**Product:** hydraulic operator for one leaf of a residential swing gate

**Who needs it**
- A large maker of gate automation will sell it under its own name, through installers. It reopens our price every year, so parts should be easy to source twice.
- Middle price class: cost matters much, but a leaf that drifts open loses the contract.
- 20,000 a year.

**What it must do**
- Move a leaf up to 1.8 m long through 90° or 110°.
- Rated thrust 5,000 N closing, at 13 mm/s. At least 4,000 N opening.
- Without power, keep the closed leaf shut against 250 N at its free edge.
- Let the installer set the force each way, down to 100 N at the free edge.
- Let the owner free the leaf with a key in a power cut.
- Suit left-hand and right-hand leaves.

**What it must fit**
- Hinge line on the leaf's inner face. Rear pivot 120 mm along and 120 mm across from the hinge for 90°, 100 and 100 mm for 110°.
- Steel leaf; steel or masonry pillar. Supply the fixings between them and the operator, except wall anchors.
- Ground stops end the travel at both ends.
- The wall controller supplies 230 V, 50 Hz, through a common, an opening and a closing wire, plus earth. Motor input: 220 W.

**Limits**
- Length at most 1,100 mm with the gate open; body within 100 x 100 mm.
- At most 8 kg, ready to run, without the fixings.
- 50 cycles an hour, outdoors, -20 to +55 °C, IP55.
- Earthed metal to EN 60335-2-103; closing forces checked on site to EN 12453.

# The design

**What the gate asks of the ram**

I start with the geometry, because the pillar fixes it. With the rear pivot 120 mm along and 120 mm across from the hinge, a 90° swing changes the distance between pivots by about 120 + 120 = 240 mm. The 110° layout needs about 229 mm. So I take 240 mm of useful stroke and 5 mm in reserve: 664 mm between pivots with the gate open, 904 mm with it closed.

At the closed gate the ram's line passes 112 mm from the hinge in the 90° layout, and only 96 mm in the 110° layout. The second is the worse case for holding: 250 N x 1.8 m / 0.096 m = 4,690 N on the rod. That lies just under the rated thrust, so 5,000 N governs both driving and holding.

**One slim body**

A pump unit in the pillar would keep the ram light, but it puts hoses across a moving pivot and makes fitting slower. A unit beside the cylinder is short, but an 85 mm tank and a 45 mm barrel make 130 mm, and I have 100. So everything goes in line: rear fork, tank with motor and pump, valve flange, cylinder. The length allows it, at 959 mm.

The motor runs in the oil. A dry motor would need a shaft seal, and its heat would have to cross an air gap to reach the wall.

**Bore, rod and pump**

A 40 mm bore has 1,257 mm², so 5,000 N needs 40 bar. A 32 mm bore would need 62 bar, with more leakage through the pump's gaps. A 50 mm bore needs 1.56 times the flow and a cover about 5 mm fatter on each side, which would use up its clearance to the leaf.

The rod is 16 mm C45, chromed. Treated as bare rod over the whole 904 mm, it buckles at π² x 210,000 x 3,217 / 904² = 8.2 kN. On the same hard basis 14 mm gives 4.8 kN, so I stay at 16. The barrel's 2.5 mm wall sees 36 MPa at 45 bar.

For 13 mm/s I need 1 l/min. An external gear pump needs a second shaft. A lobe pump sits on the motor's own shaft: six lobes in seven, 5 mm wide, with tips at 10.4 mm and roots at 7.6 mm radius. That gives π x (10.4² - 7.6²) x 5 = 0.79 cm³ a turn. I expect 0.71 net, which at 1,400 rpm is 1 l/min.

At 40 bar the pump ideally takes 0.79 cm³ x 4 MPa / 2π = 0.50 N m. With losses I estimate 0.7, exactly the motor's rating; its peak is 0.95. With mains 10% low the peak falls to 0.95 x 0.9² = 0.77, against at least 0.7 + 0.79 x 0.5 / 2π = 0.76 at 45 bar. That leaves almost nothing to spare.

**Holding the leaf shut, and letting it go**

A brake on the motor wouldn't do: oil creeps past the pump's rotors and the leaf drifts. I trap the oil behind the piston with a 6 mm ball on a 4 mm seat. To open, pump pressure pushes a 10 mm shuttle piston that lifts the ball. By areas, 40 bar trapped needs 40 x (4/10)² = 6.4 bar. The shuttle has no seal, so it needs a spool's fit, h5 in H6.

A relief valve behind the ball that spared the brackets would let a shove open the gate. With none at all, the trapped oil may buckle the rod or burst a joint. So one sits in the underside of the valve flange, made of the same poppet, spring and screw as the bypasses below, and spills to the tank. Its screw is driven home, which compresses the 16 N/mm spring by 1.7 mm over a 2.65 mm port of 5.5 mm²: 16 x 1.7 / 5.5 = 4.9 MPa, or about 50 bar. There it gives way at 5 x 1,257 = 6,285 N, which is 335 N at the edge in the 110° layout. Even 10% out, it stays between the 37 bar of the holding load and the 65 bar that bring the rod to its 8.2 kN. Lacquer over the slot, not in the model yet, will show if someone has turned the screw.

A release spindle runs from the valve flange through the tank to the rear, with a triangular head for the key. Three turns open both chambers to the tank.

Each direction has its own bypass: a poppet on a 3.5 mm port under a 16 N/mm spring. The screw compresses the spring by 0.2 to 2.7 mm, so the valve opens at 3 to 45 bar. The bypasses also spill when the leaf meets its ground stop, so I need no limit switches.

**The valve flange and its neighbours**

Ports, valves, tie rods and pump all meet in one block, 54 mm deep from pump face to barrel spigot. Die casting would be cheapest at 20,000 a year, but metal this thick is porous where the oil ways cross. I forge it in 6061, heat treat it to T6 and drill the ways. Ball expanders shut the four cross drillings that reach the outside.

The rear flange holds only tank oil and has thin walls, so it can be die cast in A380. Ribs reach 16 mm into the tank and carry the fork's thrust outward. The front head is cast too, but it sees pressure, so it must be impregnated with resin, which the model doesn't say. A tube beside the barrel feeds the rod side.

Tank and cover are constant sections, hence 6063 extrusions. Pump parts are sintered and ground. Collar and end cap are moulded in PA6. Bearings (608), O-rings, clips and screws are catalogue sizes, which helps in the price talks.

Four M5 bolts of class 8.8 clamp the tank with 4.5 kN each, 18 kN in all. At -20 °C the aluminium shrinks 0.12 mm more than the bolts, which leaves about 11.6 kN. Opening at 45 bar pulls with 4,750 N, so new gaskets stay pressed; the fibre's creep in hot oil is to be tested.

**The brackets**

The cover reaches past the front pivot, so its nose comes near the leaf in mid-swing. In the 90° layout the worst place is about 70° open. With the pin 64 mm off the leaf, the end cap clears it by 5 mm.

That height makes a lever. I stamp the bracket as two 4 mm halves in S355, joined back to back. With the closing bypass screwed right in, 45 bar push with 5,650 N. At the heel the pair is 56 mm wide: 5,650 x 55 / (8 x 56² / 6) = 74 MPa. The 8 mm pin is worse off: bent between ears and rod it sees about 375 MPa, or 417 at the relief valve's 50 bar, so it must be hardened; the model names only C45. Its load reverses every cycle, so its fatigue has to be worked out. At the rear, a 40 x 12 mm bar is welded to a plate on the pillar.

For the other hand of gate, the cover is turned over and screwed to a second lug on the front head.

**Wiring, assembly and service**

A keyed plug joins the kit's cable to a socket in the rear flange. The motor's 8 µF capacitor comes with the kit and is wired across the opening and closing wires at the controller. Earth leads run to the flange and the motor's frame, toothed washers bite the flange under the tank nuts, and a set screw bonds the anodised tank to a bolt.

Valves go into the flange first, then pump, motor and spindle, then the cylinder with its tie rods. The tank slides over the motor. The motor's coiled lead plugs in while the rear flange still stands 150 mm off. Bolts, oil, tests and cover follow.

On site the front pin goes in through a 20 mm hole in the cover, with the rod out. The bypass screws lie under a small cap, and the breather screw is slackened. The rod must be unpinned before the cover comes off.

**Check against the brief**

- Thrust 5,000 N: not shown. 40 bar give 5,027 N before friction; 45 bar leave 650 N for it, but ask 0.76 N m of a motor rated at 0.7. Friction and torque on low mains are to be tested; if torque falls short, the motor must give more; if friction takes over 650 N, the bypasses need stiffer springs too, since they spill at 45 bar.
- Opening 4,000 N: 4,220 N at 40 bar before friction is too close to call; 45 bar give 4,750 N, subject to the same two tests.
- Speed 13 mm/s: 13.2 worked out from the estimated net flow; to be tested.
- Leaf travel, 90° and 110°: met on paper, but the 90° layout leaves little room: 5 mm at the nose, and about 0.4 mm between the ram's rear end and the bar at the closed gate. The bar must be welded on square, but over the side lug's 42 mm that gap allows half a degree, too little for a weld on site: the rear flange's side lugs must be lowered or the bar narrowed. At 110° a hinge more than about 18 mm behind the leaf's face brings the tank against the leaf.
- Holding 250 N: met in strength, 4,690 N; leakage to be tested, the relief valve's included. Without that valve nothing would limit a harder shove: about 435 N at the edge would bring the rod to my 8.2 kN. It also lets off the pressure that sun on the shut ram adds. The open leaf isn't locked.
- Force down to 100 N: 3.3 bar gives about 40 N at the edge, at the largest lever and before friction; to be tested, as are the EN 12453 forces. An opening bypass set that low can't lift the lock against much over 20 bar; at 100 N, about 10 bar, it manages 60.
- Key release: both chambers open in three turns; the push the leaf then needs is to be tested. Both hands, fixings, wiring: met, with two lugs on the head, a kit that lacks only the anchors, and the controller's four wires.
- Length and section: met, 959 mm and 85 x 99 mm over the tank's fins. Fins more than 7.5 mm high would pass the 100 mm.
- Mass: about 6.6 kg filled, without the fixings; the tank's fins are 0.1 kg of it. Any added length of tank must stay within the other 1.4 kg; to be weighed.
- 50 cycles an hour: not met on paper. The motor runs 28 minutes in the hour, without its push against the stops, a mean of 103 W at full input. Plain sides would give the tank 0.07 m²; at 10 W/m²K that means a rise near 150 K. So it is extruded with eight fins above and eight below, 7 mm high. They add 16 x 2 x 0.007 x 0.23 = 0.05 m², and the rise falls to 103 / (10 x 0.12) = 86 K at best, since fins 5 mm apart face each other and shed less than an open wall. The other surfaces help, but the 120 °C cut-out may well trip, so this is the first test to run. At +55 °C only 45 K are free before the oil passes the 100 °C that its NBR seals stand, which takes 103 / (10 x 45) = 0.23 m². The finned tank is at least 0.11 m² short of that. At 0.12 / 0.23 = 0.52 m² per metre it would have to grow by 0.21 m, and the 1,100 mm limit leaves only 0.14 m. So length alone won't do: the rest must come from the ram's other surfaces or from a motor that wastes less. How much longer, and heavier, the tank must grow has to be worked out from the test; the model has no such added length, and can't be released before this is settled.
- Temperature range, IP55 with the breather slackened, and EN 60335-2-103: to be tested. The anodised cover has no earth lead of its own: a toothed washer under its screw bites through to the metal, where a spring washer would rest on the oxide.
- Price: not costed; quotes at 20,000 a year are needed before release. The frameless motor isn't a catalogue part and needs a second maker.

design.py (build123d, millimetres) builds the pieces and their assembly, and ends with product, the parts list, where each made piece names the folder of its shop programs. Its other words: bodies: what moves as one, the first standing still; joins: how the copies of a body hold; joints: a tree, each at 0 in the pose drawn; holds_by: the pair that keeps a setting, or hand, or load; stops: copies that meet at the end of a range; couples: gears, screws, belts and cables; followers: pushed along until they touch; springs: their two ends; cables: drawn only; order: each copy with the way it comes from, and how far; show: about six seconds of the product at work; stands: false if it is held, hung or bolted down; mounted: what a wall, door or bench holds; beside: lies by the product; part_of: the larger machine; in_place: wound, tied or threaded where it sits; yearly: how many are made in a year; spec: the ratings, loads, sizes and flows of such a product; drives: what moves each axis; tools: tool points with their payload; tolerances: datums, sizes and fits that matter, by piece. Part 1 of 3:

FILE: design.py
"""Electro-hydraulic swing gate ram, type with its fitting kit.

A four-pole motor in the oil tank turns a lobe pump on the valve flange. Port A feeds the rear of the
cylinder through the lock valve and closes the gate; port B feeds the rod side through the transfer tube
and opens it. The release spindle opens both chambers to the tank.
Pieces of the ram are built along Z, with X toward the gate and Y up.
"""
import math
from collections import namedtuple

from build123d import *

# ---- Main sizes, from the rear pivot
LENGTH, PIVOTS = 959, 664
USEFUL = 240
STROKE = USEFUL + 5  # with the reserve at the closed gate
SWING = 115  # the ram swings 113 deg behind a leaf that opens 110
TANK_W, TANK_D, TANK_L = 85, 98.5, 230
TANK_WALL, CHANNEL_D, CHANNEL_BORE = 3, 9.6, 5.6  # bolt channels in the corners
FINS, FIN_PITCH, FIN_T, FIN_H = 8, 6.5, 1.5, 7  # cooling fins along the tank, above and below
AXIS = TANK_W / 2
GASKET_T, GASKET_GAP, GASKET_PAD_D = 0.5, 0.45, 12  # hard fibre, free and clamped: 17 MPa at rest, 13 at full thrust
BOLT_PITCH, BOLT_D, BOLT_HEAD_D, BOLT_HEAD_H, BOLT_CROWN, BOLT_KEY = 61, 5, 8.5, 5, 1.5, 4
BOLT_L, BOLT_SHANK, BOLT_THREAD_L, BOLT_SOCKET = 255, 4.5, 16, 3  # rolled M5 of class 8.8, drawn to 4.5 kN by 4.5 N m
NUT_SEAT_D, TOOTHED_D, TOOTHED_T = 10.5, 10, 0.6  # bare seats, where DIN 6798 washers earth the bolts
BOND_AT, BOND_L, BOND_XY = 20, 4, TANK_D / 2 / math.sqrt(2)  # a set screw onto a bolt earths the anodised tank
BOND_WAY = (-math.sqrt(0.5), math.sqrt(0.5), 0)
FLANGE_AT = 272
TANK_AT = FLANGE_AT - GASKET_GAP - TANK_L
REAR_AT = TANK_AT - GASKET_GAP
DRAFT, CORE_DRAFT, ROOT_BLEND = 1.5, 3, 1  # die castings
PLAY, PIN_PLAY, LEAD = 0.05, 0.15, 0.5  # running fits off turned and off headed, plated shafts; lead-in chamfer
LIP_W, LIP_L, LIP_T, LIP_H, LIP_AT, LIP_NOTCH, LIP_NOTCH_R = 78.4, 6, 2.5, 2, 20, 23.5, 7.5  # lips that centre the tank

# ---- Rear flange and fork
REAR_T, REAR_H, REAR_RIB_T, REAR_RIB_R = 6.5, 13, 4, 6.5
REAR_RECESS, REAR_RECESS_PLAN, FORK_FLOOR = 2.5, (70, 46), 3.5  # cored from the tank side
WEB_T, WEB_H, WEB_Y, WEB_X, WEB_BOW_D = 5, 16, 11, 35.5, 18.5  # ribs in the tank carry the thrust from the fork to the bolts
FORK_W, FORK_H, FORK_SLOT, FORK_THROAT, FORK_EDGE = 26, 22, 12.6, 24.5, 2.5
REAR_PIN_D, REAR_PIN_L, REAR_PIN_HEAD_D, REAR_PIN_HEAD_H = 12, FORK_H + 3.5, 16, 3.5
CLIP_GROOVE_D, CLIP_D, CLIP_T, CLIP_GROOVE_W, CLIP_PLAY = 9, 18.5, 1.1, 1.3, 0.2  # DIN 6799 9
FORK_SEAT, FORK_PIN_AT, FORK_PIN_D, FORK_PIN_L, FORK_PLAY = 2, 10, 6, 40, 0.8  # behind the gasket face
CHEEK_H, CHEEK_W, CHEEK_SPAN = 17, 21, 77
SIDE_LUG_R, SIDE_LUG_H, SIDE_LUG_T, SIDE_LUG_AT = 12, 18, 5, 39.4
FILLER, FILLER_BOSS_D, FILLER_D = (-2, 31), 19, 12
BREATHER, BREATHER_BOSS_D = (16, 34), 10  # its screw is slackened once the ram is fitted
SOCKET, SOCKET_BOSS_D, SOCKET_D, SOCKET_L = (-10.5, -28), 27, 22, 18  # M22 x 1.5; its spanner passes the fork, and its plug the rear pin
SOCKET_FLATS, SOCKET_COLLAR, SOCKET_SEAL_T, SOCKET_SEAL_GAP = 24, 5, 1, 0.75
POLE_PITCH, POLE_D, POLE_L, EARTH_POLE_L, PLUG_KEY_W, PLUG_KEY_H = 8, 2, 7, 10, 3, 1.5  # the key enters first, then earth
EARTH, EARTH_BOSS_D, EARTH_BOSS_H = (-26, WEB_Y), 9, WEB_H + 1
TERMINAL_T, SPRING_WASHER_T = 0.8, 0.5  # ring terminal, DIN 137 as fitted
GLAND_D, GLAND_BOSS_D, GLAND_BOSS_H = 7, 16, 14  # guides the release spindle
END_AT = LENGTH - FORK_W / 2

# ---- Valve flange
FLANGE_T, CORNER_T, CORNER_R, FLANGE_EDGE = 16, 9, 5.5, 1
CORNER_EDGE = 0.5  # breaks the edges of the sunk corners
CAP_SEAT_STOCK = 1.5  # milled off the top, where the bypass cap seats
PAD_W, PAD_D, PAD_H = 54, 65, 10  # seat of the barrel inside the collar
BLOCK_H, BLOCK_W, BLOCK_ROOT, BLOCK_CORNER = 20, 60, (63, 42), 8  # valve block in the tank
PORT_A, PORT_B, PORT_D = (-7, 5), (7, -5), 3.5  # closing and opening port
PORT_SEAL_D, PORT_SEAL_DEPTH = 8, 1.2  # O-ring 5 x 1.5
GALLERY_D, EXPANDER_D, EXPANDER_L, EXPANDER_SEAT = 3, 4, 4, 5  # oil ways and the ball expanders that shut them
BYPASS_X, BYPASS_Z, BYPASS_HEAD_D = 7, 8, 12
BYPASS_TOP, BYPASS_GLAND, BYPASS_SEAT, BYPASS_VENT = 41, 34.5, 22, 24.5  # heights over the axis
BYPASS_L, BYPASS_D, BYPASS_THREAD_L, BYPASS_HEAD_L = 14, 8, 7, 5.5  # M8 x 1; right in, it leaves the poppet 1.8 to lift
BYPASS_BORE, BYPASS_BORE_L, BYPASS_GROOVE_AT, BYPASS_RELIEF_W = 5, 10.5, 9.9, 1.5
BYPASS_TURNS = (-1.5, 1)  # 3 bar to 45 bar, where the head meets its floor
RELIEF_PORT, RELIEF_D = (0, -15), 2.65  # relief valve of the trapped oil, made of bypass parts: about 50 bar with its screw home
RELIEF_RISE = (PORT_D - RELIEF_D) / 2  # its poppet sinks less into the smaller port
RELIEF_GLAND = BYPASS_TOP - BYPASS_HEAD_L + RELIEF_RISE  # depth under the axis
POPPET_D, POPPET_TIP_D, POPPET_RIM, POPPET_STEM_D, POPPET_STEM_L = 5.5, 1.5, 1.2, 2.8, 6
BYPASS_SPRING = dict(wire=0.9, outer=4.8, active_coils=7, free_length=15, fitted_length=13.3)  # 16 N/mm
CHECK_SPRING = dict(wire=0.3, outer=5.4, active_coils=4, free_length=8, fitted_length=6)  # 0.3 N
BYPASS_CAP_L, BYPASS_CAP_W, BYPASS_CAP_H, BYPASS_CAP_WALL, BYPASS_HOOD_L = 42, 15, 2.6, 1.5, 28
BYPASS_CAP_SCREW, BYPASS_CAP_SCREW_L = (17, 3.5), 8  # two M3, from the middle of the cap
SLOT_W, SLOT_DEPTH = 1.5, 1.2  # screwdriver slots
BALL_D, SEAT_BORE = 6, 4  # lock and suction valves
SUCTION_Z, SUCTION_D, SUCTION_L, SUCTION_HEAD_D, SUCTION_HEAD_L = -13, 9, 10, 11, 3  # M9 x 1; its core hole leaves cold oil room round the ball
LOCK, LOCK_BORE, LOCK_FLOOR, LOCK_SHOULDER, LOCK_D = (-7, -5), 10, -15, 16, 14  # M14 x 1 cap
LOCK_SEAT_NOSE, LOCK_SEAT_RIM, LOCK_SEAT_RIM_D, LOCK_SEAT_GROOVE_AT = 5, 1.5, 12.6, 2
LOCK_CAP_NOSE, LOCK_CAP_NOSE_D, LOCK_CAP_BORE = 1.5, 12.4, 8
SHUTTLE_STEPS, SHUTTLE_NECK_D, SHUTTLE_PIN_D = (2, 6.5, 8.5, 17, 22.5, 29.7), 5, 2.4
SHUTTLE_TRAVEL, SHUTTLE_HOLE_D, SHUTTLE_HOLE_AT = 3.5, 1.5, 3.3
SHUTTLE_PLAY, SHUTTLE_BORE_FIT, SHUTTLE_FIT = 0.01, "H6", "h5"  # a spool's fit: its lands alone part port A from port B and the tank
SURPLUS_Z, SURPLUS_D = -4, 2.5  # the shuttle opens it for the rod's volume
CROSS_Y = 19  # oil way from port B to the transfer tube
RELEASE, RELEASE_SEAT, RELEASE_WAY_Z, RELEASE_PORT = (15, -33), 8, 12, (15, -3)
# The spindle's needle shuts the rear chamber off from the rod side, and the O-ring behind it shuts the rod side off from the tank.
RELEASE_BORE, RELEASE_BORE_AT, ROD_WAY_Z = 5, 1, 5.5  # the O-ring's bore, and the way into it from port B
RELEASE_BOSS_D, RELEASE_BOSS_H, RELEASE_THREAD_L, RELEASE_TURNS = 16, 13, 12, 3
SPINDLE_D, SPINDLE_L, SPINDLE_NOSE_D, SPINDLE_NOSE_L, SPINDLE_THREAD_L = 8, 270, 4, 12, 16  # M8; the key's wings turn behind the plug's ring nut
SPINDLE_PITCH = 1.25
SPINDLE_VENT, SPINDLE_VENT_L, SPINDLE_HEAD_L, SPINDLE_FLAT = 2.2, 20, 7, 2.1  # vent flat; triangular head
SPINDLE_GROOVE_AT, SPINDLE_TIP_D = 23, 1
NOSE_RING_AT, NOSE_GROOVE_D, NOSE_GROOVE_W, NOSE_LAND_D, NOSE_LAND_L = 6.8, 3.5, 1.5, 4.6, 0.6  # O-ring 3.5 x 1, from the needle's tip

# ---- Pump: six lobes in seven, 0.8 cm3 a turn gross and 1 l/min at 1400 rpm
PUMP_D, PORT_PLATE_T, PUMP_BODY_T, PUMP_PILOT_D, PUMP_PILOT_H, PUNCH_LAND = 50, 6, 12, 18, 1.5, 0.25
TEETH, TOOTH_CIRCLE, TOOTH_R, ECCENTRIC, ROOT_R = 7, 13, 4, 1.4, 12
ROTOR_D, ROTOR_T, ROTOR_PLAY, TIP_PLAY = 28, 5, 0.03, 0.02  # the rotors are sized and paired
KIDNEY_R, KIDNEY_W, KIDNEY_ANGLE, KIDNEY_DEPTH = 9.5, 4, 54, 2
PUMP_SCREW_PITCH, DOWEL, DOWEL_D, DOWEL_L, DOWEL_IN = 28, (20, 6), 3, 16, 7
DOWEL_FIT, DOWEL_LEAD = 0.02, 0.3  # ISO 2338 m6: reamed this much under in the valve flange, and over in plate and body
DOWEL_SLOT_W, DOWEL_SLOT_L = 3.1, 3.8  # the first dowel places plate and body; the second only clocks them, in a slot

# ---- Motor: 230 V, 220 W, four poles. 5000 N ask 0.7 N m with all losses; at 45 bar it is 0.75, and low mains still give 0.77
STATOR_D, STATOR_BORE, STACK_L, WINDING_D, WINDING_L, CAGE_D = 72, 40, 66, 57, 10, 39.4
STATOR_SLOTS, STATOR_SLOT_MOUTH = 16, 1.6  # the slots are open to the bore
STATOR_SLOT_TURN = 180 / STATOR_SLOTS  # the notches in the rim lie behind teeth
SHIELD_H, SHIELD_T, SHIELD_D, SHIELD_HUB_D, SHIELD_LIP = 20, 3, 54, 29, 2
LEG_R, LEG_W, LEG_IN, LEG_OUT, LEG_LIP_H, STUD_L = 33.5, 10, 29.5, 38, 3, 115
BEARING_D, BEARING_W, SHAFT_D, SHAFT_BODY_D, SHAFT_FLAT, SHAFT_FLAT_L = 22, 7, 8, 10, 3, 6  # 608
WAVE_T, SHAFT_END_PLAY = 1.5, 0.8  # the rear bearing's wave washer as fitted; gap at the port plate
PRESS, BUSH_PRESS = 0.03, 0.06  # how tight the cage rotor and the rod's bush are pressed
MOTOR_AT = FLANGE_AT - BLOCK_H - PORT_PLATE_T - PUMP_BODY_T
MOTOR_L = 2 * SHIELD_H + STACK_L
SHAFT_NOSE_L = PUMP_BODY_T + SHIELD_LIP + BEARING_W - SHAFT_END_PLAY
SHAFT_BODY_L = MOTOR_L - 2 * (SHIELD_LIP + BEARING_W) - WAVE_T
SHAFT_TAIL_L = BEARING_W + LEAD
SHAFT_L = SHAFT_TAIL_L + SHAFT_BODY_L + SHAFT_NOSE_L

# ---- Cylinder: 40 bore and 16 rod, 5000 N at 40 bar
BORE, BARREL_D, ROD_D = 40, 45, 16
SPIGOT_L, SPIGOT_GROOVE_AT, SPIGOT_GROOVE_D, SPIGOT_GROOVE_W = 8, 3, 36.8, 2.65  # O-ring 36 x 2
RING_SQUEEZED, RING_GROOVE_W = 1.2, 2  # grooves for O-rings of 1.5 cord
PISTON_L, PISTON_D, PISTON_RECESS_D, PISTON_RECESS = 46, 39.6, 34, 1  # at the closed gate its rear guide stands 52 behind the rod's bush
SEAL_AT, SEAL_GROOVE_D, SEAL_GROOVE_W, GUIDES_AT, GUIDE_GROOVE_D, GUIDE_W = 19, 34, 4, (3, 31), 37, 8
ROD_THREAD_D, ROD_THREAD_L, ROD_THREAD_PITCH, ROD_END = 12, 18, 1.5, 10
TIE, TIE_D, TIE_L, TIE_IN, TIE_THREAD_L = (22, 14.5), 5, 352, 10, 26
TUBE, TUBE_D, TUBE_BORE, TUBE_IN, TUBE_GROOVE_AT, FEED = (16, 21.5), 8, 4, 8, 2, (14.5, 20)
HEAD_T, HEAD_WEB, HEAD_L, HEAD_HUB_D, HEAD_BOSS_D, HEAD_RIB_T = 16, 4, 24, 31, 10, 6
HEAD_WAY_Z, HEAD_PORT, COVER_SCREW_Z, LUG_W = 12.5, (14.5, 4.5), 9, 9
BUSH_D, BUSH_L, ROD_SEAL_D, ROD_SEAL_L, WIPER_L, HEAD_THROAT_D = 24, 16, 22, 5.5, 4, 16.5
WIPER_LIP_D, WIPER_LIP_L = 20, 1.5  # keeps the wiper in its groove
SPACER_D, SPACER_BORE, SPACER_L = 12, 4.8, 10
SPIGOT_D = BORE - 2 * PLAY
PAD_TOP = FLANGE_T + PAD_H
SPIGOT_TOP = PAD_TOP + SPIGOT_L
BARREL_L = 2 * SPIGOT_L + PISTON_L + STROKE
TUBE_L = BARREL_L + 2 * TUBE_IN - 1
BARREL_AT = FLANGE_AT + PAD_TOP
PISTON_AT = FLANGE_AT + SPIGOT_TOP
HEAD_AT = BARREL_AT + BARREL_L
ROD_AT = PISTON_AT + PISTON_L - PISTON_RECESS - ROD_THREAD_L
ROD_L = PIVOTS + ROD_END - ROD_AT

# ---- Cover, collar and end cap
CAP_W, CAP_D, CAP_L, CAP_WALL, COLLAR_L = 61, 72, 8, 2, 10
COVER_W, COVER_D = 58, 69
COVER_WALL, WINDOW_W, WINDOW_R, WINDOW_AT = 1.5, 28, 6, 615  # the slot toward the gate
CAP_HOLE_D, CAP_HOLE_AT, DRAIN_D = 3, 3, 7
CAP_RIB_L, CAP_RIB_T, CAP_RIB_AT, CAP_GRIP, CAP_GRIP_L = 10, 1.2, 11, 0.2, 3  # ribs inside the cover; the skirt's grip
CAP_BOSS_W, CAP_BOSS_L, CAP_SCREW_L, MOULD_DRAFT = 5.5, 7, 10, 1  # a set screw in the side hole pins the cap to the cover
COLLAR_PLAY = 0.4
COVER_WASHER_D, COVER_WASHER_T = 8, 0.5  # DIN 6798 for M4, whose teeth earth the anodised cover
# With the rod out, the front pin goes through this hole with one clip on; the other clip goes on from the open end, before the cap.
ACCESS_D, BLANK_HEAD_D, BLANK_HEAD_H, BLANK_BARB, BLANK_L = 20, 23, 1.2, 0.35, 6  # and the plug that shuts it
LUG_AT = COVER_W / 2 - COVER_WALL - PLAY
COVER_AT = FLANGE_AT + FLANGE_T + CAP_WALL
COVER_L = END_AT - CAP_WALL - COVER_AT

# ---- Fitting kit. On site the bar is welded to the plate, and the bracket's feet to the leaf.
PLATE_L, PLATE_W, PLATE_T, PLATE_HOLE_D, PLATE_PITCH = 140, 90, 6, 9, (92, 69)
BAR_L, BAR_W, BAR_T, BAR_PIVOT, BAR_HOLE_AT, BAR_HOLE_D = 120, 40, 12, 13, 40, 8.2
PIN_D, PIN_L = 8, 30
PIN_GROOVE_D, PIN_GROOVE_W, PIN_END, PIN_CLIP_D, PIN_CLIP_T = 6, 0.8, 1.5, 12, 0.7  # DIN 6799 6
BRACKET_EYE = 64
BRACKET_T, BRACKET_R, BRACKET_W, BRACKET_FOOT, BRACKET_CORNER = 4, 5, 56, 26, 4
BRACKET_NECK, BRACKET_NECK_W, BRACKET_JOG, BRACKET_GAP, BRACKET_EAR_W = 38, 40, 45, 16.6, 22
DIMPLE_AT, DIMPLE_D, DIMPLE_H = 23, 8, 0.6
KEY_STEM_D, KEY_STEM_L, KEY_H, KEY_W, KEY_T, KEY_TIP_H, KEY_HOLE_D, KEY_HOLE_AT = 11.5, 14, 28, 30, 4, 9, 4, 22
KEY_SOCKET_L, KEY_PLAY = 11, 0.15  # fits the spindle's triangle
CAPACITOR_D, CAPACITOR_L = 30, 57
CABLE_D, PLUG_D, PLUG_NOSE_L, PLUG_RING_D, PLUG_RING_L, PLUG_THREAD_D = 7.5, 18, 12, 27, 12, 23
PLUG_NECK_D, PLUG_NECK_L = 22, 9
KIT_ANGLE, PLUG_ANGLE = 12, -20
PLATE_PLACE, BAR_PLACE, KEY_PLACE = (442, -292), (480, -416), (487, -509)
PIN_PLACES, BRACKET_PLACE, CAPACITOR_PLACE, PLUG_PLACE = [(580, -500), (604, -496)], (792, -401), (755, -289), (665, -319)
CLIPS_AT, CLIP_STEP = (-25, 27), 15
COIL_PLACE, COIL_ANGLE, COIL_HALF_W, COIL_HALF_L = (624, -332), -26, 47, 61  # the kit's cable, in two and a quarter turns
COIL_START, COIL_STEP, CORES_PLACE = 150, 45, (606, -402, 14)
COIL_SIZES = [0.7, 0.76, 0.8, 0.8, 0.78, 0.6, 0.5, 0.6, 0.86, 0.96, 1, 1, 0.96, 0.85, 0.85, 1, 0.95, 0.92, 1]
COIL_HEIGHTS = [13, 4, 4, 4, 4, 4, 4, 4, 4, 4, 4, 4, 4, 4, 4, 7, 13, 12, 12]
TWIST_AT, TWIST_HALF = (632, -383, 8.5), (12, 7.7)  # the twist tie round the coil and the cores

BOLTS = [(sx * BOLT_PITCH / 2, sy * BOLT_PITCH / 2) for sx in (1, -1) for sy in (1, -1)]
TIES = [(sx * TIE[0], sy * TIE[1]) for sx, sy in ((1, 1), (-1, -1), (1, -1), (-1, 1))]
PUMP_SCREWS = [(sx * PUMP_SCREW_PITCH / 2, sy * PUMP_SCREW_PITCH / 2) for sx in (1, -1) for sy in (1, -1)]
BYPASS_CAP_SCREWS = [(s * BYPASS_CAP_SCREW[0], s * BYPASS_CAP_SCREW[1]) for s in (1, -1)]
DOWELS = [DOWEL, (-DOWEL[0], -DOWEL[1])]
LEGS = [(LEG_R, 0), (0, LEG_R), (-LEG_R, 0), (0, -LEG_R)]
CORNER_RIM_R = CORNER_R + (FLANGE_T - CORNER_T) * math.tan(math.radians(CORE_DRAFT))  # radius of a sunk corner at the front face
BALL_RISE = math.sqrt(BALL_D**2 - SEAT_BORE**2) / 2  # centre of a ball over its seat
BALL_STACK = 4  # from the seat to the spring's end on the ball
SUCTION_FLOOR = BLOCK_W / 2 - SUCTION_L - BALL_STACK - CHECK_SPRING["fitted_length"]
LOCK_CAP_L = SPIGOT_TOP - LOCK_SHOULDER - LOCK_SEAT_RIM
SPINDLE_LIFT = RELEASE_TURNS * SPINDLE_PITCH
SPINDLE_TIP = RELEASE_SEAT + (GALLERY_D - SPINDLE_TIP_D) / 2
SPINDLE_AT = FLANGE_AT + SPINDLE_TIP - SPINDLE_L
SPINDLE_JOURNAL_L = REAR_AT + SPINDLE_LIFT - SPINDLE_AT

# ---- Drilled holes. Depths run from the place named to the end of the full diameter.
# end: "point", "flat" or "through"; thread: (pitch, length) of a tapped hole of size d; lead: its chamfer; fit: what it is reamed to
Drilling = namedtuple("Drilling", "name places way d depth end thread reamed lead fit", defaults=("point", None, False, 0, "H7"))
PX, NX, PY, NY, PZ, NZ = (1, 0, 0), (-1, 0, 0), (0, 1, 0), (0, -1, 0), (0, 0, 1), (0, 0, -1)
M3, M4, M5, FINE = 0.5, 0.7, 0.8, 1  # pitches
DRILL_POINT = 140


def level(z, *points):
    return [(*p, z) for p in points]


def plugged(name, place, way, depth):
    """An oil way drilled from outside, and the seat of its plug."""
    return [Drilling(f"{name} plug seat", [place], way, EXPANDER_D, EXPANDER_SEAT, "flat", reamed=True), Drilling(name, [place], way, GALLERY_D, depth)]


def bypass_at(y):
    return [(x, y, BYPASS_Z) for x in (-BYPASS_X, BYPASS_X)]


VALVE_FLANGE_HOLES = [
    Drilling("port seals", level(-BLOCK_H, PORT_A, PORT_B), PZ, PORT_SEAL_D, PORT_SEAL_DEPTH, "flat"),
    Drilling("pump ports", level(PORT_SEAL_DEPTH - BLOCK_H, PORT_A, PORT_B), PZ, PORT_D, BLOCK_H + BYPASS_Z + 1),
    Drilling("pump screws", level(-BLOCK_H, *PUMP_SCREWS), PZ, 4, 13, thread=(M4, 11), lead=0.3),
    Drilling("pump dowels", level(-BLOCK_H, *DOWELS), PZ, DOWEL_D - DOWEL_FIT, DOWEL_IN, reamed=True, lead=DOWEL_LEAD),
    Drilling("release thread", level(-RELEASE_BOSS_H, RELEASE), PZ, SPINDLE_D, RELEASE_BOSS_H + RELEASE_BORE_AT, "flat", (SPINDLE_PITCH, RELEASE_THREAD_L)),
    Drilling("release bore", level(RELEASE_BORE_AT, RELEASE), PZ, RELEASE_BORE, RELEASE_SEAT - RELEASE_BORE_AT, "flat", reamed=True, lead=LEAD),
    Drilling("release seat", level(RELEASE_SEAT, RELEASE), PZ, GALLERY_D, RELEASE_WAY_Z - RELEASE_SEAT + 1),
    Drilling("bypass vents", level(-LIP_H, (-BYPASS_X, BYPASS_VENT), (BYPASS_X, BYPASS_VENT)), PZ, GALLERY_D, BYPASS_Z),
    Drilling("tank bolts", level(CORNER_T, *BOLTS), NZ, 5.5, CORNER_T, "through"),
    Drilling("lock cap thread", level(SPIGOT_TOP, LOCK), NZ, LOCK_D, SPIGOT_TOP - LOCK_SHOULDER, "flat", (FINE, 16.5), lead=0.3),
    Drilling("shuttle bore", level(LOCK_SHOULDER, LOCK), NZ, LOCK_BORE, LOCK_SHOULDER - LOCK_FLOOR, "flat", reamed=True, lead=0.4, fit=SHUTTLE_BORE_FIT),
    Drilling("tube socket", level(PAD_TOP, TUBE), NZ, TUBE_D, TUBE_IN, "flat", reamed=True, lead=0.3),
    Drilling("tube feed", level(PAD_TOP - TUBE_IN, FEED), NZ, GALLERY_D, PAD_TOP - TUBE_IN - BYPASS_Z + 1),
    Drilling("release port", level(SPIGOT_TOP, RELEASE_PORT), NZ, GALLERY_D, SPIGOT_TOP - RELEASE_WAY_Z + 1),
    Drilling("tie rods", level(PAD_TOP, *TIES), NZ, TIE_D, TIE_IN + 3, thread=(M5, TIE_IN + 1.5), lead=0.3),
    Drilling("bypass glands", bypass_at(AXIS), NY, BYPASS_HEAD_D, AXIS - BYPASS_GLAND, "flat", reamed=True, lead=0.4),
    Drilling("bypass threads", bypass_at(BYPASS_GLAND), NY, BYPASS_D, BYPASS_GLAND - BYPASS_SEAT, "flat", (FINE, 11)),
    Drilling("gallery A", bypass_at(BYPASS_SEAT)[:1], NY, PORT_D, BYPASS_SEAT + 2),
    Drilling("gallery B", bypass_at(BYPASS_SEAT)[1:], NY, PORT_D, BYPASS_SEAT - PORT_B[1] - 0.5),
    Drilling("relief gland", [(0, -AXIS, BYPASS_Z)], PY, BYPASS_HEAD_D, AXIS - RELIEF_GLAND, "flat", reamed=True, lead=0.4),
    Drilling("relief thread", [(0, -RELIEF_GLAND, BYPASS_Z)], PY, BYPASS_D, RELIEF_GLAND - BYPASS_SEAT, "flat", (FINE, 11)),
    Drilling("relief seat", [(0, -BYPASS_SEAT, BYPASS_Z)], PY, RELIEF_D, BYPASS_SEAT + RELIEF_PORT[1]),
    Drilling("relief vent", level(-LIP_H, (0, -BYPASS_VENT)), PZ, GALLERY_D, BYPASS_Z),
    Drilling("relief port", level(SPIGOT_TOP, RELIEF_PORT), NZ, GALLERY_D, SPIGOT_TOP - BYPASS_Z + 1),
    Drilling("cap screws", [(x, AXIS, BYPASS_Z + z) for x, z in BYPASS_CAP_SCREWS], NY, 3, BYPASS_CAP_SCREW_L + 1, thread=(M3, BYPASS_CAP_SCREW_L - 0.5)),
    Drilling("suction face B", [(BLOCK_W / 2 + 2, PORT_B[1], SUCTION_Z)], NX, SUCTION_HEAD_D + 1, 2, "flat"),
    Drilling("suction valve B", [(BLOCK_W / 2, PORT_B[1], SUCTION_Z)], NX, SUCTION_D, BLOCK_W / 2 - SUCTION_FLOOR, "flat", (FINE, 11.5)),
    Drilling("pilot way", [(SUCTION_FLOOR, PORT_B[1], SUCTION_Z)], NX, PORT_D, SUCTION_FLOOR - LOCK[0] - 3),
    *plugged("cross way", (AXIS, CROSS_Y, BYPASS_Z), NX, AXIS - BYPASS_X),
    Drilling("suction face A", [(-BLOCK_W / 2 - 2, PORT_A[1], SUCTION_Z)], PX, SUCTION_HEAD_D + 1, 2, "flat"),
    Drilling("suction valve A", [(-BLOCK_W / 2, PORT_A[1], SUCTION_Z)], PX, SUCTION_D, BLOCK_W / 2 - SUCTION_FLOOR, "flat", (FINE, 11.5)),
    Drilling("suction way A", [(-SUCTION_FLOOR, PORT_A[1], SUCTION_Z)], PX, PORT_D, SUCTION_FLOOR + PORT_A[0]),
    Drilling("surplus port", [(-BLOCK_ROOT[0] / 2 - 1, LOCK[1], SURPLUS_Z)], PX, SURPLUS_D, BLOCK_ROOT[0] / 2 + LOCK[0] - 3),
    *plugged("release way", (RELEASE[0], -AXIS, RELEASE_WAY_Z), PY, AXIS + RELEASE_PORT[1]),
    *plugged("rod side release", (RELEASE[0], -AXIS, ROD_WAY_Z), PY, AXIS + PORT_B[1] + 1),
    *plugged("rod side way", (AXIS, PORT_B[1], ROD_WAY_Z), NX, AXIS - PORT_B[0]),
]
REAR_FLANGE_HOLES = [
    Drilling("tank bolts", level(0, *BOLTS), NZ, 5.5, REAR_T, "through", lead=0.3),
    Drilling("spindle gland", level(0, RELEASE), NZ, GLAND_D, GLAND_BOSS_H, "through", reamed=True, lead=0.3),
    Drilling("earth screw", level(EARTH_BOSS_H, EARTH), NZ, 4, 10.5, thread=(M4, 8.5)),
    Drilling("filler", level(-REAR_H, FILLER), PZ, FILLER_D, REAR_H, "through", (1.5, REAR_H)),
    Drilling("breather", level(-REAR_H, BREATHER), PZ, 4, REAR_H, "through", (M4, REAR_H)),
    Drilling("socket", level(-REAR_H, SOCKET), PZ, SOCKET_D, REAR_H, "through", (1.5, REAR_H)),
    Drilling("way for the fork pin", [(AXIS, 0, -FORK_PIN_AT)], NX, FORK_PIN_D + 0.3, 2 * SIDE_LUG_T, "through"),
    Drilling("fork pin", [(FORK_PIN_L / 2 + 1, 0, -FORK_PIN_AT)], NX, FORK_PIN_D, FORK_PIN_L + 2, "through"),
]
FRONT_HEAD_HOLES = [
    Drilling("tie rods", level(0, *TIES), PZ, 5.5, HEAD_T, "through", lead=0.3),
    Drilling("tube socket", level(0, TUBE), PZ, TUBE_D, TUBE_IN, "flat", reamed=True, lead=0.3),
    Drilling("tube feed", level(TUBE_IN, FEED), PZ, GALLERY_D, HEAD_WAY_Z - TUBE_IN + 1),
    Drilling("rod side port", level(-SPIGOT_L, HEAD_PORT), PZ, GALLERY_D, SPIGOT_L + HEAD_WAY_Z + 1),
    *plugged("cross way", (FEED[0], PAD_W / 2, HEAD_WAY_Z), NY, PAD_W / 2 - HEAD_PORT[1]),
    *[Drilling("cover screw", [(0, s * LUG_AT, COVER_SCREW_Z)], (0, -s, 0), 4, 10.5, thread=(M4, 8.5)) for s in (-1, 1)],
]
SHIELD_HOLES = [Drilling("pump screws", level(0, *PUMP_SCREWS), PZ, 4.5, SHIELD_T, "through"),
                Drilling("motor studs", level(0, *LEGS), PZ, 4.5, SHIELD_H + LEG_LIP_H, "through")]
PUMP_BODY_HOLES = [Drilling("screws", level(PUMP_BODY_T, *PUMP_SCREWS), NZ, 4.5, PUMP_BODY_T, "through"),
                   Drilling("dowel", level(PUMP_BODY_T, DOWEL), NZ, DOWEL_D + DOWEL_FIT, DOWEL_L - DOWEL_IN - PORT_PLATE_T + 2, reamed=True, lead=DOWEL_LEAD)]
PORT_PLATE_HOLES = [Drilling("screws", level(0, *PUMP_SCREWS), PZ, 4.5, PORT_PLATE_T, "through"),
                    Drilling("ports", level(0, PORT_A, PORT_B), PZ, PORT_D, PORT_PLATE_T, "through"),
                    Drilling("dowel", level(PORT_PLATE_T, DOWEL), NZ, DOWEL_D + DOWEL_FIT, PORT_PLATE_T, "through", reamed=True, lead=DOWEL_LEAD)]
FORK_HOLES = [Drilling("pivot", [(0, FORK_H / 2, 0)], NY, REAR_PIN_D, FORK_H, "through", reamed=True, lead=0.3),
              Drilling("fork pin", [(FORK_W / 2, 0, REAR_AT - FORK_PIN_AT)], NX, FORK_PIN_D, FORK_W, "through", lead=0.3)]
SHUTTLE_HOLES = [Drilling("surplus way", [(SHUTTLE_HOLE_AT, 0, SHUTTLE_STEPS[3])], NZ, SHUTTLE_HOLE_D, SHUTTLE_STEPS[3] - SHUTTLE_STEPS[2], "through")]
ROD_HOLES = [Drilling("front pivot", [(0, ROD_D / 2, ROD_L - ROD_END)], NY, PIN_D, ROD_D, "through", reamed=True)]
BAR_HOLES = [Drilling("rear pivot", [(BAR_PIVOT - BAR_L / 2, 0, BAR_T)], NZ, REAR_PIN_D, BAR_T, "through", reamed=True, lead=1),
             Drilling("second hole", [(BAR_HOLE_AT - BAR_L / 2, 0, BAR_T)], NZ, BAR_HOLE_D, BAR_T, "through", lead=0.5)]
COVER_HOLES = [Drilling("cover screw", [(0, -COVER_W / 2, HEAD_AT + COVER_SCREW_Z - COVER_AT)], PY, 5, COVER_WALL, "through"),
               Drilling("front pin", [(0, -COVER_W / 2, PIVOTS + USEFUL - COVER_AT)], PY, ACCESS_D, COVER_WALL, "through"),
               Drilling("cap screw", [(-COVER_W / 2, 0, END_AT - CAP_L + CAP_HOLE_AT - COVER_AT)], PX, CAP_HOLE_D + 0.5, COVER_WALL, "through")]
CAP_HOLES = [Drilling("set screw", [(s * CAP_W / 2, 0, CAP_HOLE_AT)], (-s, 0, 0), CAP_HOLE_D, CAP_SCREW_L + 1, "through", (M3, CAP_SCREW_L + 1)) for s in (-1, 1)]
TANK_HOLES = [Drilling("bonding screw", [(BOND_XY, -BOND_XY, BOND_AT)], BOND_WAY, 3, BOND_L + 1, "through", (M3, BOND_L + 1))]

BASE = (Align.CENTER, Align.CENTER, Align.MIN)


def drill(holes):
    """Cuts the holes into the part that is being built."""
    for h in holes:
        r = (round(h.d - h.thread[0], 1) if h.thread else h.d) / 2
        tip = r / math.tan(math.radians(DRILL_POINT / 2)) if h.end == "point" else 0
        mouth = [(0, 0), (h.d / 2 + h.lead, 0)] + [(h.d / 2, h.lead)] * bool(h.lead)
        thread = [(h.d / 2, h.thread[1]), (r, h.thread[1])] if h.thread else []
        wall = thread[:1] if h.thread and h.end == "through" else thread + [(r, h.depth)]
        cutter = Solid.revolve(section(mouth + wall + [(0, h.depth + tip)]), 360, Axis.Z)
        with Locations(*[Plane(p, z_dir=h.way) for p in h.places]):
            add(cutter, mode=Mode.SUBTRACT)


def section(points):
    """Half section (radius, z) of a turned shape."""
    return Face(Wire.make_polygon([(r, 0, z) for r, z in points]))


def ring(inner, outer, z0, z1):
    """Half section of a ring, by its diameters."""
    return section([(inner / 2, z0), (outer / 2, z0), (outer / 2, z1), (inner / 2, z1)])


def turned(outside, inside=()):
    """Half section from the outer and inner contours (diameter, z), both with z rising."""
    inside = inside or [(0, outside[0][1]), (0, outside[-1][1])]
    return section([(d / 2, z) for d, z in [*outside, *inside[::-1]]])


def chamfered(d, z0, z1, c=LEAD):
    """Contour of a round with both ends broken; a negative c gives a bore's."""
    return [(d - 2 * c, z0), (d, z0 + abs(c)), (d, z1 - abs(c)), (d - 2 * c, z1)]


def driver_slot(z):
    with Locations((0, 0, z)):
        Box(20, SLOT_W, 2 * SLOT_DEPTH, mode=Mode.SUBTRACT)


def blend(part, z, radius):
    """Rounds the root of the boss that stands in the middle of the face at height z."""
    roots = [wire for face in part.faces().filter_by(Plane.XY) if abs(face.center().Z - z) < 0.01 for wire in face.inner_wires()]
    fillet(min(roots, key=lambda wire: wire.bounding_box().center().length).edges(), radius)


def bevelled(w, d, z=0):
    """The ram's section: a square whose corners are arcs about the axis."""
    with BuildSketch(Plane.XY.offset(z)) as s:
        Rectangle(w, w)
        Circle(d / 2, mode=Mode.INTERSECT)
    return s.sketch


def discs(d, z, *places):
    with BuildSketch(Plane.XY.offset(z)) as s:
        with Locations(*places):
            Circle(d / 2)
    return s.sketch


def corners(r, z=0):
    """The four corners of the section, out from a radius r round each bolt."""
    pitch = BOLT_PITCH - 2 * r + TANK_W / 2
    with BuildSketch(Plane.XY.offset(z)) as s:
        with GridLocations(pitch, pitch, 2, 2):
            RectangleRounded(TANK_W / 2, TANK_W / 2, r)
    return s.sketch


def tank_lips():
    with BuildSketch() as s:
        with PolarLocations((LIP_W - LIP_T) / 2, 4):
            with Locations((0, LIP_AT), (0, -LIP_AT)):
                RectangleRounded(LIP_T, LIP_L, 1)
    return s.sketch


def tank_room(corner_d, z=0):
    """The inside of the tank, which steps round the bolts."""
    with BuildSketch(Plane.XY.offset(z)) as s:
        Rectangle(TANK_W - 2 * TANK_WALL, TANK_W - 2 * TANK_WALL)
        Circle(TANK_D / 2 - TANK_WALL, mode=Mode.INTERSECT)
        with Locations(*BOLTS):
            Circle(corner_d / 2, mode=Mode.SUBTRACT)
        fillet([v for v in s.vertices() if min(math.dist((v.X, v.Y), b) for b in BOLTS) < corner_d / 2 + 0.1], 1.5)
    return s.sketch


# ---------------------------------------------------------------- tank, flanges and fork
def tank_section():
    with BuildSketch() as s:
        add(bevelled(TANK_W, TANK_D))
        with GridLocations(FIN_PITCH, 0, FINS, 1):  # the room inside cuts them down to fins
            RectangleRounded(FIN_T, TANK_W + 2 * FIN_H, 0.5)
        add(tank_room(CHANNEL_D), mode=Mode.SUBTRACT)
        with Locations(*BOLTS):
            Circle(CHANNEL_BORE / 2, mode=Mode.SUBTRACT)
    return s.sketch


def make_tank():
    with BuildPart() as p:
        extrude(tank_section(), TANK_L, dir=PZ)
        drill(TANK_HOLES)
    return p.part


def gasket_section():
    with BuildSketch() as s:
        add(bevelled(TANK_W, TANK_D))
        add(tank_room(GASKET_PAD_D), mode=Mode.SUBTRACT)
        with Locations(*BOLTS):
            Circle(CHANNEL_BORE / 2, mode=Mode.SUBTRACT)
    return s.sketch


def make_tank_gasket():
    with BuildPart() as p:
        extrude(gasket_section(), GASKET_T, dir=PZ)
    return p.part


def make_tank_bolt():
    with BuildPart() as p:
        Cylinder(BOLT_HEAD_D / 2, BOLT_HEAD_H, align=BASE)
        fillet(p.edges().sort_by(Axis.Z)[-1], BOLT_CROWN)
        revolve(turned([(BOLT_D, -BOLT_L), (BOLT_D, BOLT_THREAD_L - BOLT_L), (BOLT_SHANK, BOLT_THREAD_L - BOLT_L), (BOLT_SHANK, 0)]), Axis.Z)
        with BuildSketch(Plane.XY.offset(BOLT_HEAD_H)):
            RegularPolygon(BOLT_KEY / 2, 6, major_radius=False)
        extrude(amount=-BOLT_SOCKET, mode=Mode.SUBTRACT)
    return p.part


def rear_webs():
    with BuildSketch(Plane.XY.offset(-REAR_RECESS)) as s:
        with Locations((0, WEB_Y), (0, -WEB_Y)):
            Rectangle(2 * WEB_X, WEB_T)
        with Locations((WEB_X, 0), (-WEB_X, 0)):
            Rectangle(WEB_T, BOLT_PITCH)
        with Locations(*BOLTS):  # they bow round the tank's bolt channels
            Circle(WEB_BOW_D / 2)
            Circle(GASKET_PAD_D / 2 + 0.2, mode=Mode.SUBTRACT)
        add(bevelled(2 * WEB_X + WEB_T, TANK_D - 2 * TANK_WALL - 2, -REAR_RECESS), mode=Mode.INTERSECT)
        fillet([v for v in s.vertices() if abs(abs(v.Y) - WEB_Y) < WEB_T], 1.5)
    return s.sketch


def rear_flange_casting(stock=0):
    """The die casting, with that much stock on the seal faces of its bosses. Z is 0 on the gasket face."""
    with BuildPart() as p:
        extrude(bevelled(TANK_W, TANK_D), REAR_T, dir=NZ, taper=DRAFT)
        with BuildSketch(Plane.XY.offset(-REAR_T)):  # cheeks beside the fork, each with two ribs
            RectangleRounded(CHEEK_SPAN, CHEEK_W, 1.5)
            with GridLocations(FORK_PIN_L + 2 + CHEEK_SPAN / 2, 0, 2, 1):
                RectangleRounded(CHEEK_SPAN / 2, CHEEK_W - 2 * REAR_RIB_T, 2, mode=Mode.SUBTRACT)
        extrude(amount=CHEEK_H - REAR_T, dir=NZ, taper=CORE_DRAFT)
        blend(p, -REAR_T, ROOT_BLEND)
        with BuildSketch(Plane.XY.offset(-REAR_T)):  # a round lug ends the ribs on each side
            with GridLocations(2 * SIDE_LUG_AT, 0, 2, 1):
                Rectangle(SIDE_LUG_T, 2 * SIDE_LUG_R + 2)
        walls = extrude(amount=SIDE_LUG_H, dir=NZ, taper=CORE_DRAFT, mode=Mode.PRIVATE)
        add(walls & Solid.make_cylinder(SIDE_LUG_R, TANK_W, Plane((-AXIS, 0, SIDE_LUG_R - SIDE_LUG_H), z_dir=PX)))
        with BuildSketch(Plane.XY.offset(-REAR_T)):  # a rib round each nut
            add(corners(REAR_RIB_R + REAR_RIB_T))
            add(corners(REAR_RIB_R), mode=Mode.SUBTRACT)
            with Locations(*[(BOLT_PITCH / 2 - REAR_RIB_R - REAR_RIB_T, boss[1]) for boss in (RELEASE, BREATHER)]):  # tied to the bosses beside it
                Rectangle(REAR_RIB_T, 2 * REAR_RIB_T)
            with Locations(*[(s * (AXIS - REAR_RIB_T / 2), (SIDE_LUG_R + BOLT_PITCH / 2 - REAR_RIB_R - REAR_RIB_T) / 2) for s in (1, -1)]):  # and to the side lugs
                Rectangle(REAR_RIB_T, 3.5 * REAR_RIB_T)
            add(bevelled(TANK_W - 0.6, TANK_D), mode=Mode.INTERSECT)
        extrude(amount=REAR_H - LEAD - REAR_T, dir=NZ, taper=CORE_DRAFT)
        for place, d in ((FILLER, FILLER_BOSS_D), (SOCKET, SOCKET_BOSS_D), (BREATHER, BREATHER_BOSS_D)):
            extrude(discs(d, -REAR_T, place), REAR_H + stock - REAR_T, dir=NZ, taper=CORE_DRAFT)
        extrude(discs(GLAND_BOSS_D, -REAR_T, RELEASE), GLAND_BOSS_H - REAR_T, dir=NZ, taper=CORE_DRAFT)
        with BuildSketch():
            RectangleRounded(*REAR_RECESS_PLAN, 6)
        extrude(amount=REAR_RECESS, dir=NZ, taper=2 * CORE_DRAFT, mode=Mode.SUBTRACT)
        with BuildSketch(Plane.XY.offset(-REAR_RECESS)):  # floor of the fork's pocket
            RectangleRounded(FORK_W + 10, FORK_H + 8, 6)
        extrude(amount=REAR_RECESS - FORK_SEAT + FORK_FLOOR, taper=20)
        extrude(rear_webs(), WEB_H + REAR_RECESS, dir=PZ, taper=DRAFT)
        extrude(discs(EARTH_BOSS_D, -REAR_RECESS, EARTH), EARTH_BOSS_H + REAR_RECESS, dir=PZ, taper=CORE_DRAFT)
        extrude(tank_lips(), LIP_H, dir=PZ, taper=CORE_DRAFT)
        with BuildSketch(Plane.XY.offset(-FORK_SEAT)):
            RectangleRounded(FORK_W + FORK_PLAY, FORK_H + FORK_PLAY, FORK_EDGE)
        extrude(amount=CHEEK_H, dir=NZ, taper=-CORE_DRAFT, mode=Mode.SUBTRACT)
    return p.part


def make_rear_flange():
    with BuildPart() as p:
        add(rear_flange_casting())
        drill(REAR_FLANGE_HOLES)
    return p.part


def fork_casting(stock=0):
    """With that much stock on its seat. Z is 0 on the rear pivot."""
    with BuildPart() as p:
        with BuildSketch(Plane.XY.offset(-FORK_W / 2)):
            RectangleRounded(FORK_W, FORK_H, FORK_EDGE)
        extrude(amount=FORK_W / 2 + REAR_AT - FORK_SEAT + stock)
        with BuildSketch(Plane.XZ):  # round ends of the ears
            with Locations((0, -FORK_W / 2)):
                Rectangle(2 * FORK_W, FORK_W)
            Circle(FORK_W / 2, mode=Mode.SUBTRACT)
        extrude(amount=FORK_H, both=True, mode=Mode.SUBTRACT)
        with BuildSketch(Plane.YZ):
            RectangleRounded(FORK_SLOT, 2 * FORK_THROAT, 1)
        extrude(amount=FORK_W, both=True, mode=Mode.SUBTRACT)
    return p.part


def make_fork():
    with BuildPart() as p:
        add(fork_casting())
        drill(FORK_HOLES)
    return p.part


def corner_bevels():
    """What is taken off the upright edges of the sunk corners, down past the round of their floor."""
    with BuildSketch(Plane.XY.offset(CORNER_T - FLANGE_EDGE - CORNER_EDGE)) as s:
        with PolarLocations(AXIS + CORNER_R, 4):
            with GridLocations(0, BOLT_PITCH - 2 * CORNER_R, 1, 2):
                RegularPolygon(CORNER_R + 2 * CORNER_EDGE, 4)
    return s.sketch


def valve_flange_blank(stock=0):
    """The blank without its pad, with that much stock on the pump face and the front face, and some under the bypass cap. Z is 0 on the gasket face."""
    # A hot forging: a die casting this thick is porous where the oil ways cross
    with BuildPart() as p:
        with BuildSketch(Plane.XY.offset(-LIP_H)):
            with Locations((0, (CAP_SEAT_STOCK - PLAY) / 2)):
                Rectangle(TANK_W + 2 * PLAY, TANK_W + CAP_SEAT_STOCK + PLAY)
            Circle((TANK_D + 0.1) / 2, mode=Mode.INTERSECT)
        extrude(amount=FLANGE_T + LIP_H + stock, taper=DRAFT)
        extrude(corners(CORNER_R, CORNER_T), FLANGE_T, dir=PZ, taper=-CORE_DRAFT, mode=Mode.SUBTRACT)  # sunk for the bolt heads
        fillet(p.edges().filter_by(GeomType.CIRCLE).filter_by(lambda e: abs(e.center().Z - CORNER_T) < 0.01 and e.radius > AXIS), FLANGE_EDGE)
        extrude(corner_bevels(), FLANGE_T, dir=PZ, taper=-CORE_DRAFT, mode=Mode.SUBTRACT)
        with BuildSketch(Plane.XY.offset(-LIP_H)):  # valve block
            RectangleRounded(*BLOCK_ROOT, BLOCK_CORNER)
        extrude(amount=BLOCK_H - LIP_H + stock, dir=NZ, taper=CORE_DRAFT)
        blend(p, -LIP_H, 2 * ROOT_BLEND)
        with BuildSketch(Plane.XY.offset(-LIP_H)):  # boss of the release valve, tied to the block
            SlotCenterPoint((RELEASE[0], RELEASE[1] + RELEASE_BOSS_D / 2), RELEASE, RELEASE_BOSS_D)
        extrude(amount=RELEASE_BOSS_H - LIP_H, dir=NZ, taper=CORE_DRAFT)
    return p.part


def tank_spigot():
    """What the gasket face leaves standing inside the tank."""
    with BuildSketch() as s:
        Rectangle(LIP_W, 2 * LIP_NOTCH)
        Rectangle(2 * LIP_NOTCH, LIP_W)
        fillet(s.vertices().sort_by_distance((0, 0, 0))[:4], LIP_NOTCH_R)
    return s.sketch


def spigot(z, way):
    """The spigot that enters the barrel, with its O-ring groove."""
    revolve(turned([(SPIGOT_D, z), (SPIGOT_D, z + way * (SPIGOT_L - LEAD)), (SPIGOT_D - 2 * LEAD, z + way * SPIGOT_L)]), Axis.Z)
    revolve(ring(SPIGOT_GROOVE_D, BORE + 1, z + way * SPIGOT_GROOVE_AT, z + way * (SPIGOT_GROOVE_AT + SPIGOT_GROOVE_W)), Axis.Z, mode=Mode.SUBTRACT)


def make_valve_flange():
    with BuildPart() as p:
        add(valve_flange_blank())
        with BuildSketch():  # gasket face
            Circle(TANK_D)
            add(tank_spigot(), mode=Mode.SUBTRACT)
        extrude(amount=BLOCK_H, dir=NZ, mode=Mode.SUBTRACT)
        split(bisect_by=Plane((0, AXIS, 0), z_dir=NY))
        fillet(p.faces().sort_by(Axis.Z)[-1].edges().sort_by(SortBy.LENGTH)[-4:], FLANGE_EDGE)
        extrude(corners(CORNER_RIM_R - CORNER_EDGE, FLANGE_T - 2 * CORNER_EDGE), 3 * CORNER_EDGE, dir=PZ, taper=-45, mode=Mode.SUBTRACT)  # chamfers the corners' rims
        extrude(bevelled(PAD_W, PAD_D, FLANGE_T), PAD_H, dir=PZ)
        spigot(PAD_TOP, 1)
        drill(VALVE_FLANGE_HOLES)
    return p.part


# ---------------------------------------------------------------- valves (contours are diameter, z)
BYPASS_NECK = BYPASS_L - BYPASS_HEAD_L
BYPASS_SCREW = [(BYPASS_D - 1.4, 0), (BYPASS_D, 0.7), (BYPASS_D, BYPASS_NECK), *chamfered(BYPASS_HEAD_D - PLAY, BYPASS_NECK, BYPASS_L, 0.6)]
BYPASS_GROOVES = [(BYPASS_D - 1.4, BYPASS_THREAD_L, BYPASS_RELIEF_W), (BYPASS_HEAD_D - 2 * RING_SQUEEZED, BYPASS_GROOVE_AT, RING_GROOVE_W)]
POPPET_CONE = (POPPET_D - POPPET_TIP_D) / 2
POPPET_SUNK = (PORT_D - POPPET_TIP_D) / 2
POPPET_BACK = POPPET_CONE + POPPET_RIM
POPPET = [(POPPET_TIP_D, 0), (POPPET_D, POPPET_CONE), (POPPET_D, POPPET_BACK), *chamfered(POPPET_STEM_D, POPPET_BACK, POPPET_BACK + POPPET_STEM_L)[1:]]
POPPET[3] = (POPPET_STEM_D, POPPET_BACK)
SUCTION_SEAT = [(SUCTION_D - 1.4, 0), (SUCTION_D, 0.7), (SUCTION_D, SUCTION_L), (SUCTION_HEAD_D, SUCTION_L), *chamfered(SUCTION_HEAD_D, SUCTION_L, SUCTION_L + SUCTION_HEAD_L, 0.3)[2:]]
SUCTION_GROOVES = [(SUCTION_D - 1.6, SUCTION_L - RING_GROOVE_W, RING_GROOVE_W)]
LOCK_SEAT_L = LOCK_SEAT_NOSE + LOCK_SEAT_RIM
LOCK_SEAT = [*chamfered(LOCK_BORE - PLAY, 0, LOCK_SEAT_NOSE)[:2], (LOCK_BORE - PLAY, LOCK_SEAT_NOSE), (LOCK_SEAT_RIM_D, LOCK_SEAT_NOSE), (LOCK_SEAT_RIM_D, LOCK_SEAT_L)]
LOCK_SEAT_GROOVES = [(LOCK_BORE - 2 * RING_SQUEEZED, LOCK_SEAT_GROOVE_AT, RING_GROOVE_W)]
LOCK_CAP = [(LOCK_CAP_NOSE_D - 0.6, 0), (LOCK_CAP_NOSE_D, 0.3), (LOCK_CAP_NOSE_D, LOCK_CAP_NOSE), (LOCK_D, LOCK_CAP_NOSE + 0.8), (LOCK_D, LOCK_CAP_L)]
LOCK_CAP_BORE_L = BALL_STACK + CHECK_SPRING["fitted_length"]

SHUTTLE_D = LOCK_BORE - SHUTTLE_PLAY
SHUTTLE_GROOVES = [(SHUTTLE_NECK_D, SHUTTLE_STEPS[1], SHUTTLE_STEPS[2] - SHUTTLE_STEPS[1])]
SHUTTLE = [(SHUTTLE_NECK_D, 0), (SHUTTLE_NECK_D, SHUTTLE_STEPS[0]), *chamfered(SHUTTLE_D, SHUTTLE_STEPS[0], SHUTTLE_STEPS[3], 0.3),
           (SHUTTLE_NECK_D, SHUTTLE_STEPS[3]), (SHUTTLE_NECK_D, SHUTTLE_STEPS[4]), (SHUTTLE_PIN_D, SHUTTLE_STEPS[4]), (SHUTTLE_PIN_D, SHUTTLE_STEPS[5])]
SPINDLE_THREAD_TO = SPINDLE_L - SPINDLE_NOSE_L
SPINDLE_VENT_TO = SPINDLE_THREAD_TO + 1.5
NOSE_RING_MID = SPINDLE_L - NOSE_RING_AT + NOSE_GROOVE_W / 2
NOSE_LAND_TO = NOSE_RING_MID + NOSE_GROOVE_W / 2 + NOSE_LAND_L
SPINDLE = [(GLAND_D - PLAY - 1, 0), (GLAND_D - PLAY, LEAD), (GLAND_D - PLAY, SPINDLE_JOURNAL_L), (SPINDLE_D, SPINDLE_JOURNAL_L),
           (SPINDLE_D, SPINDLE_THREAD_TO - 1), (SPINDLE_D - 2, SPINDLE_THREAD_TO), (RELEASE_BORE - PLAY, SPINDLE_THREAD_TO + LEAD),
           (RELEASE_BORE - PLAY, NOSE_RING_MID - LEAD), (NOSE_LAND_D, NOSE_RING_MID + LEAD), (NOSE_LAND_D, NOSE_LAND_TO), (SPINDLE_NOSE_D, NOSE_LAND_TO + 0.3),
           (SPINDLE_NOSE_D, SPINDLE_L - (SPINDLE_NOSE_D - SPINDLE_TIP_D) / 2), (SPINDLE_TIP_D, SPINDLE_L)]
SPINDLE_GROOVES = [(GLAND_D - 2 * RING_SQUEEZED, SPINDLE_GROOVE_AT, RING_GROOVE_W), (NOSE_GROOVE_D, SPINDLE_L - NOSE_RING_AT, NOSE_GROOVE_W)]


def lathe_work(contour, grooves=(), bore=0):
    """Revolves the contour into the part that is being built, and cuts its grooves."""
    revolve(turned(contour, [(bore, contour[0][1]), (bore, contour[-1][1])]), Axis.Z)
    for d, z, w in grooves:
        revolve(ring(d, d + 20, z, z + w), Axis.Z, mode=Mode.SUBTRACT)


def make_bypass_screw():
    with BuildPart() as p:
        lathe_work(BYPASS_SCREW, BYPASS_GROOVES)
        Cylinder(BYPASS_BORE / 2, BYPASS_BORE_L, align=BASE, mode=Mode.SUBTRACT)
        driver_slot(BYPASS_L)
    return p.part


def make_poppet():
    with BuildPart() as p:
        lathe_work(POPPET)
    return p.part


def coil(spring):
    with BuildPart() as p:
        revolve(ring(spring["outer"] - 2 * spring["wire"], spring["outer"], 0, spring["fitted_length"]), Axis.Z)
    return p.part


def make_bypass_spring():
    return coil(BYPASS_SPRING)


def make_check_spring():
    return coil(CHECK_SPRING)


def make_suction_seat():
    with BuildPart() as p:
        lathe_work(SUCTION_SEAT, SUCTION_GROOVES, SEAT_BORE)
        driver_slot(SUCTION_L + SUCTION_HEAD_L)
    return p.part


def make_lock_seat():
    with BuildPart() as p:
        lathe_work(LOCK_SEAT, LOCK_SEAT_GROOVES, SEAT_BORE)
        driver_slot(0)  # passes the oil while the shuttle bears on this face
    return p.part


def make_lock_cap():
    with BuildPart() as p:
        lathe_work(LOCK_CAP, bore=SEAT_BORE)
        Cylinder(LOCK_CAP_BORE / 2, LOCK_CAP_BORE_L, align=BASE, mode=Mode.SUBTRACT)
        driver_slot(LOCK_CAP_L)
    return p.part


def make_shuttle():
    with BuildPart() as p:
        lathe_work(SHUTTLE, SHUTTLE_GROOVES)
        drill(SHUTTLE_HOLES)
    return p.part


def make_release_spindle():
    with BuildPart() as p:
        lathe_work(SPINDLE, SPINDLE_GROOVES)
        with BuildSketch():  # triangular head
            with PolarLocations(SPINDLE_FLAT + SPINDLE_D / 2, 3):
                Rectangle(SPINDLE_D, 2 * SPINDLE_D)
        extrude(amount=SPINDLE_HEAD_L, mode=Mode.SUBTRACT)
        with Locations((SPINDLE_VENT + SPINDLE_D / 2, 0, SPINDLE_VENT_TO - SPINDLE_VENT_L)):  # lets the oil past the thread
            Box(SPINDLE_D, 2 * SPINDLE_D, SPINDLE_VENT_L, align=BASE, mode=Mode.SUBTRACT)
    return p.part


def make_bypass_cap():
    with BuildPart() as p:
        with BuildSketch():
            RectangleRounded(BYPASS_CAP_L, BYPASS_CAP_W, 2.5)
        extrude(amount=BYPASS_CAP_WALL, taper=CORE_DRAFT)
        with BuildSketch(Plane.XY.offset(BYPASS_CAP_WALL)):  # a hood over the two bypass screws
            RectangleRounded(BYPASS_HOOD_L, BYPASS_CAP_W - 1, 2)
        extrude(amount=BYPASS_CAP_H - BYPASS_CAP_WALL, taper=CORE_DRAFT)
        fillet(p.edges().group_by(Axis.Z)[-1], 0.8)
        with BuildSketch():
            RectangleRounded(BYPASS_HOOD_L - 2 * BYPASS_CAP_WALL, BYPASS_CAP_W - 1 - 2 * BYPASS_CAP_WALL, 1.2)
        extrude(amount=BYPASS_CAP_H - BYPASS_CAP_WALL, taper=CORE_DRAFT, mode=Mode.SUBTRACT)
        fillet(p.faces().filter_by(Plane.XY).sort_by(Axis.Z)[1].edges(), BYPASS_CAP_WALL / 3)
        with Locations(*[(x, -y) for x, y in BYPASS_CAP_SCREWS]):
            Hole(3.4 / 2)
    return p.part
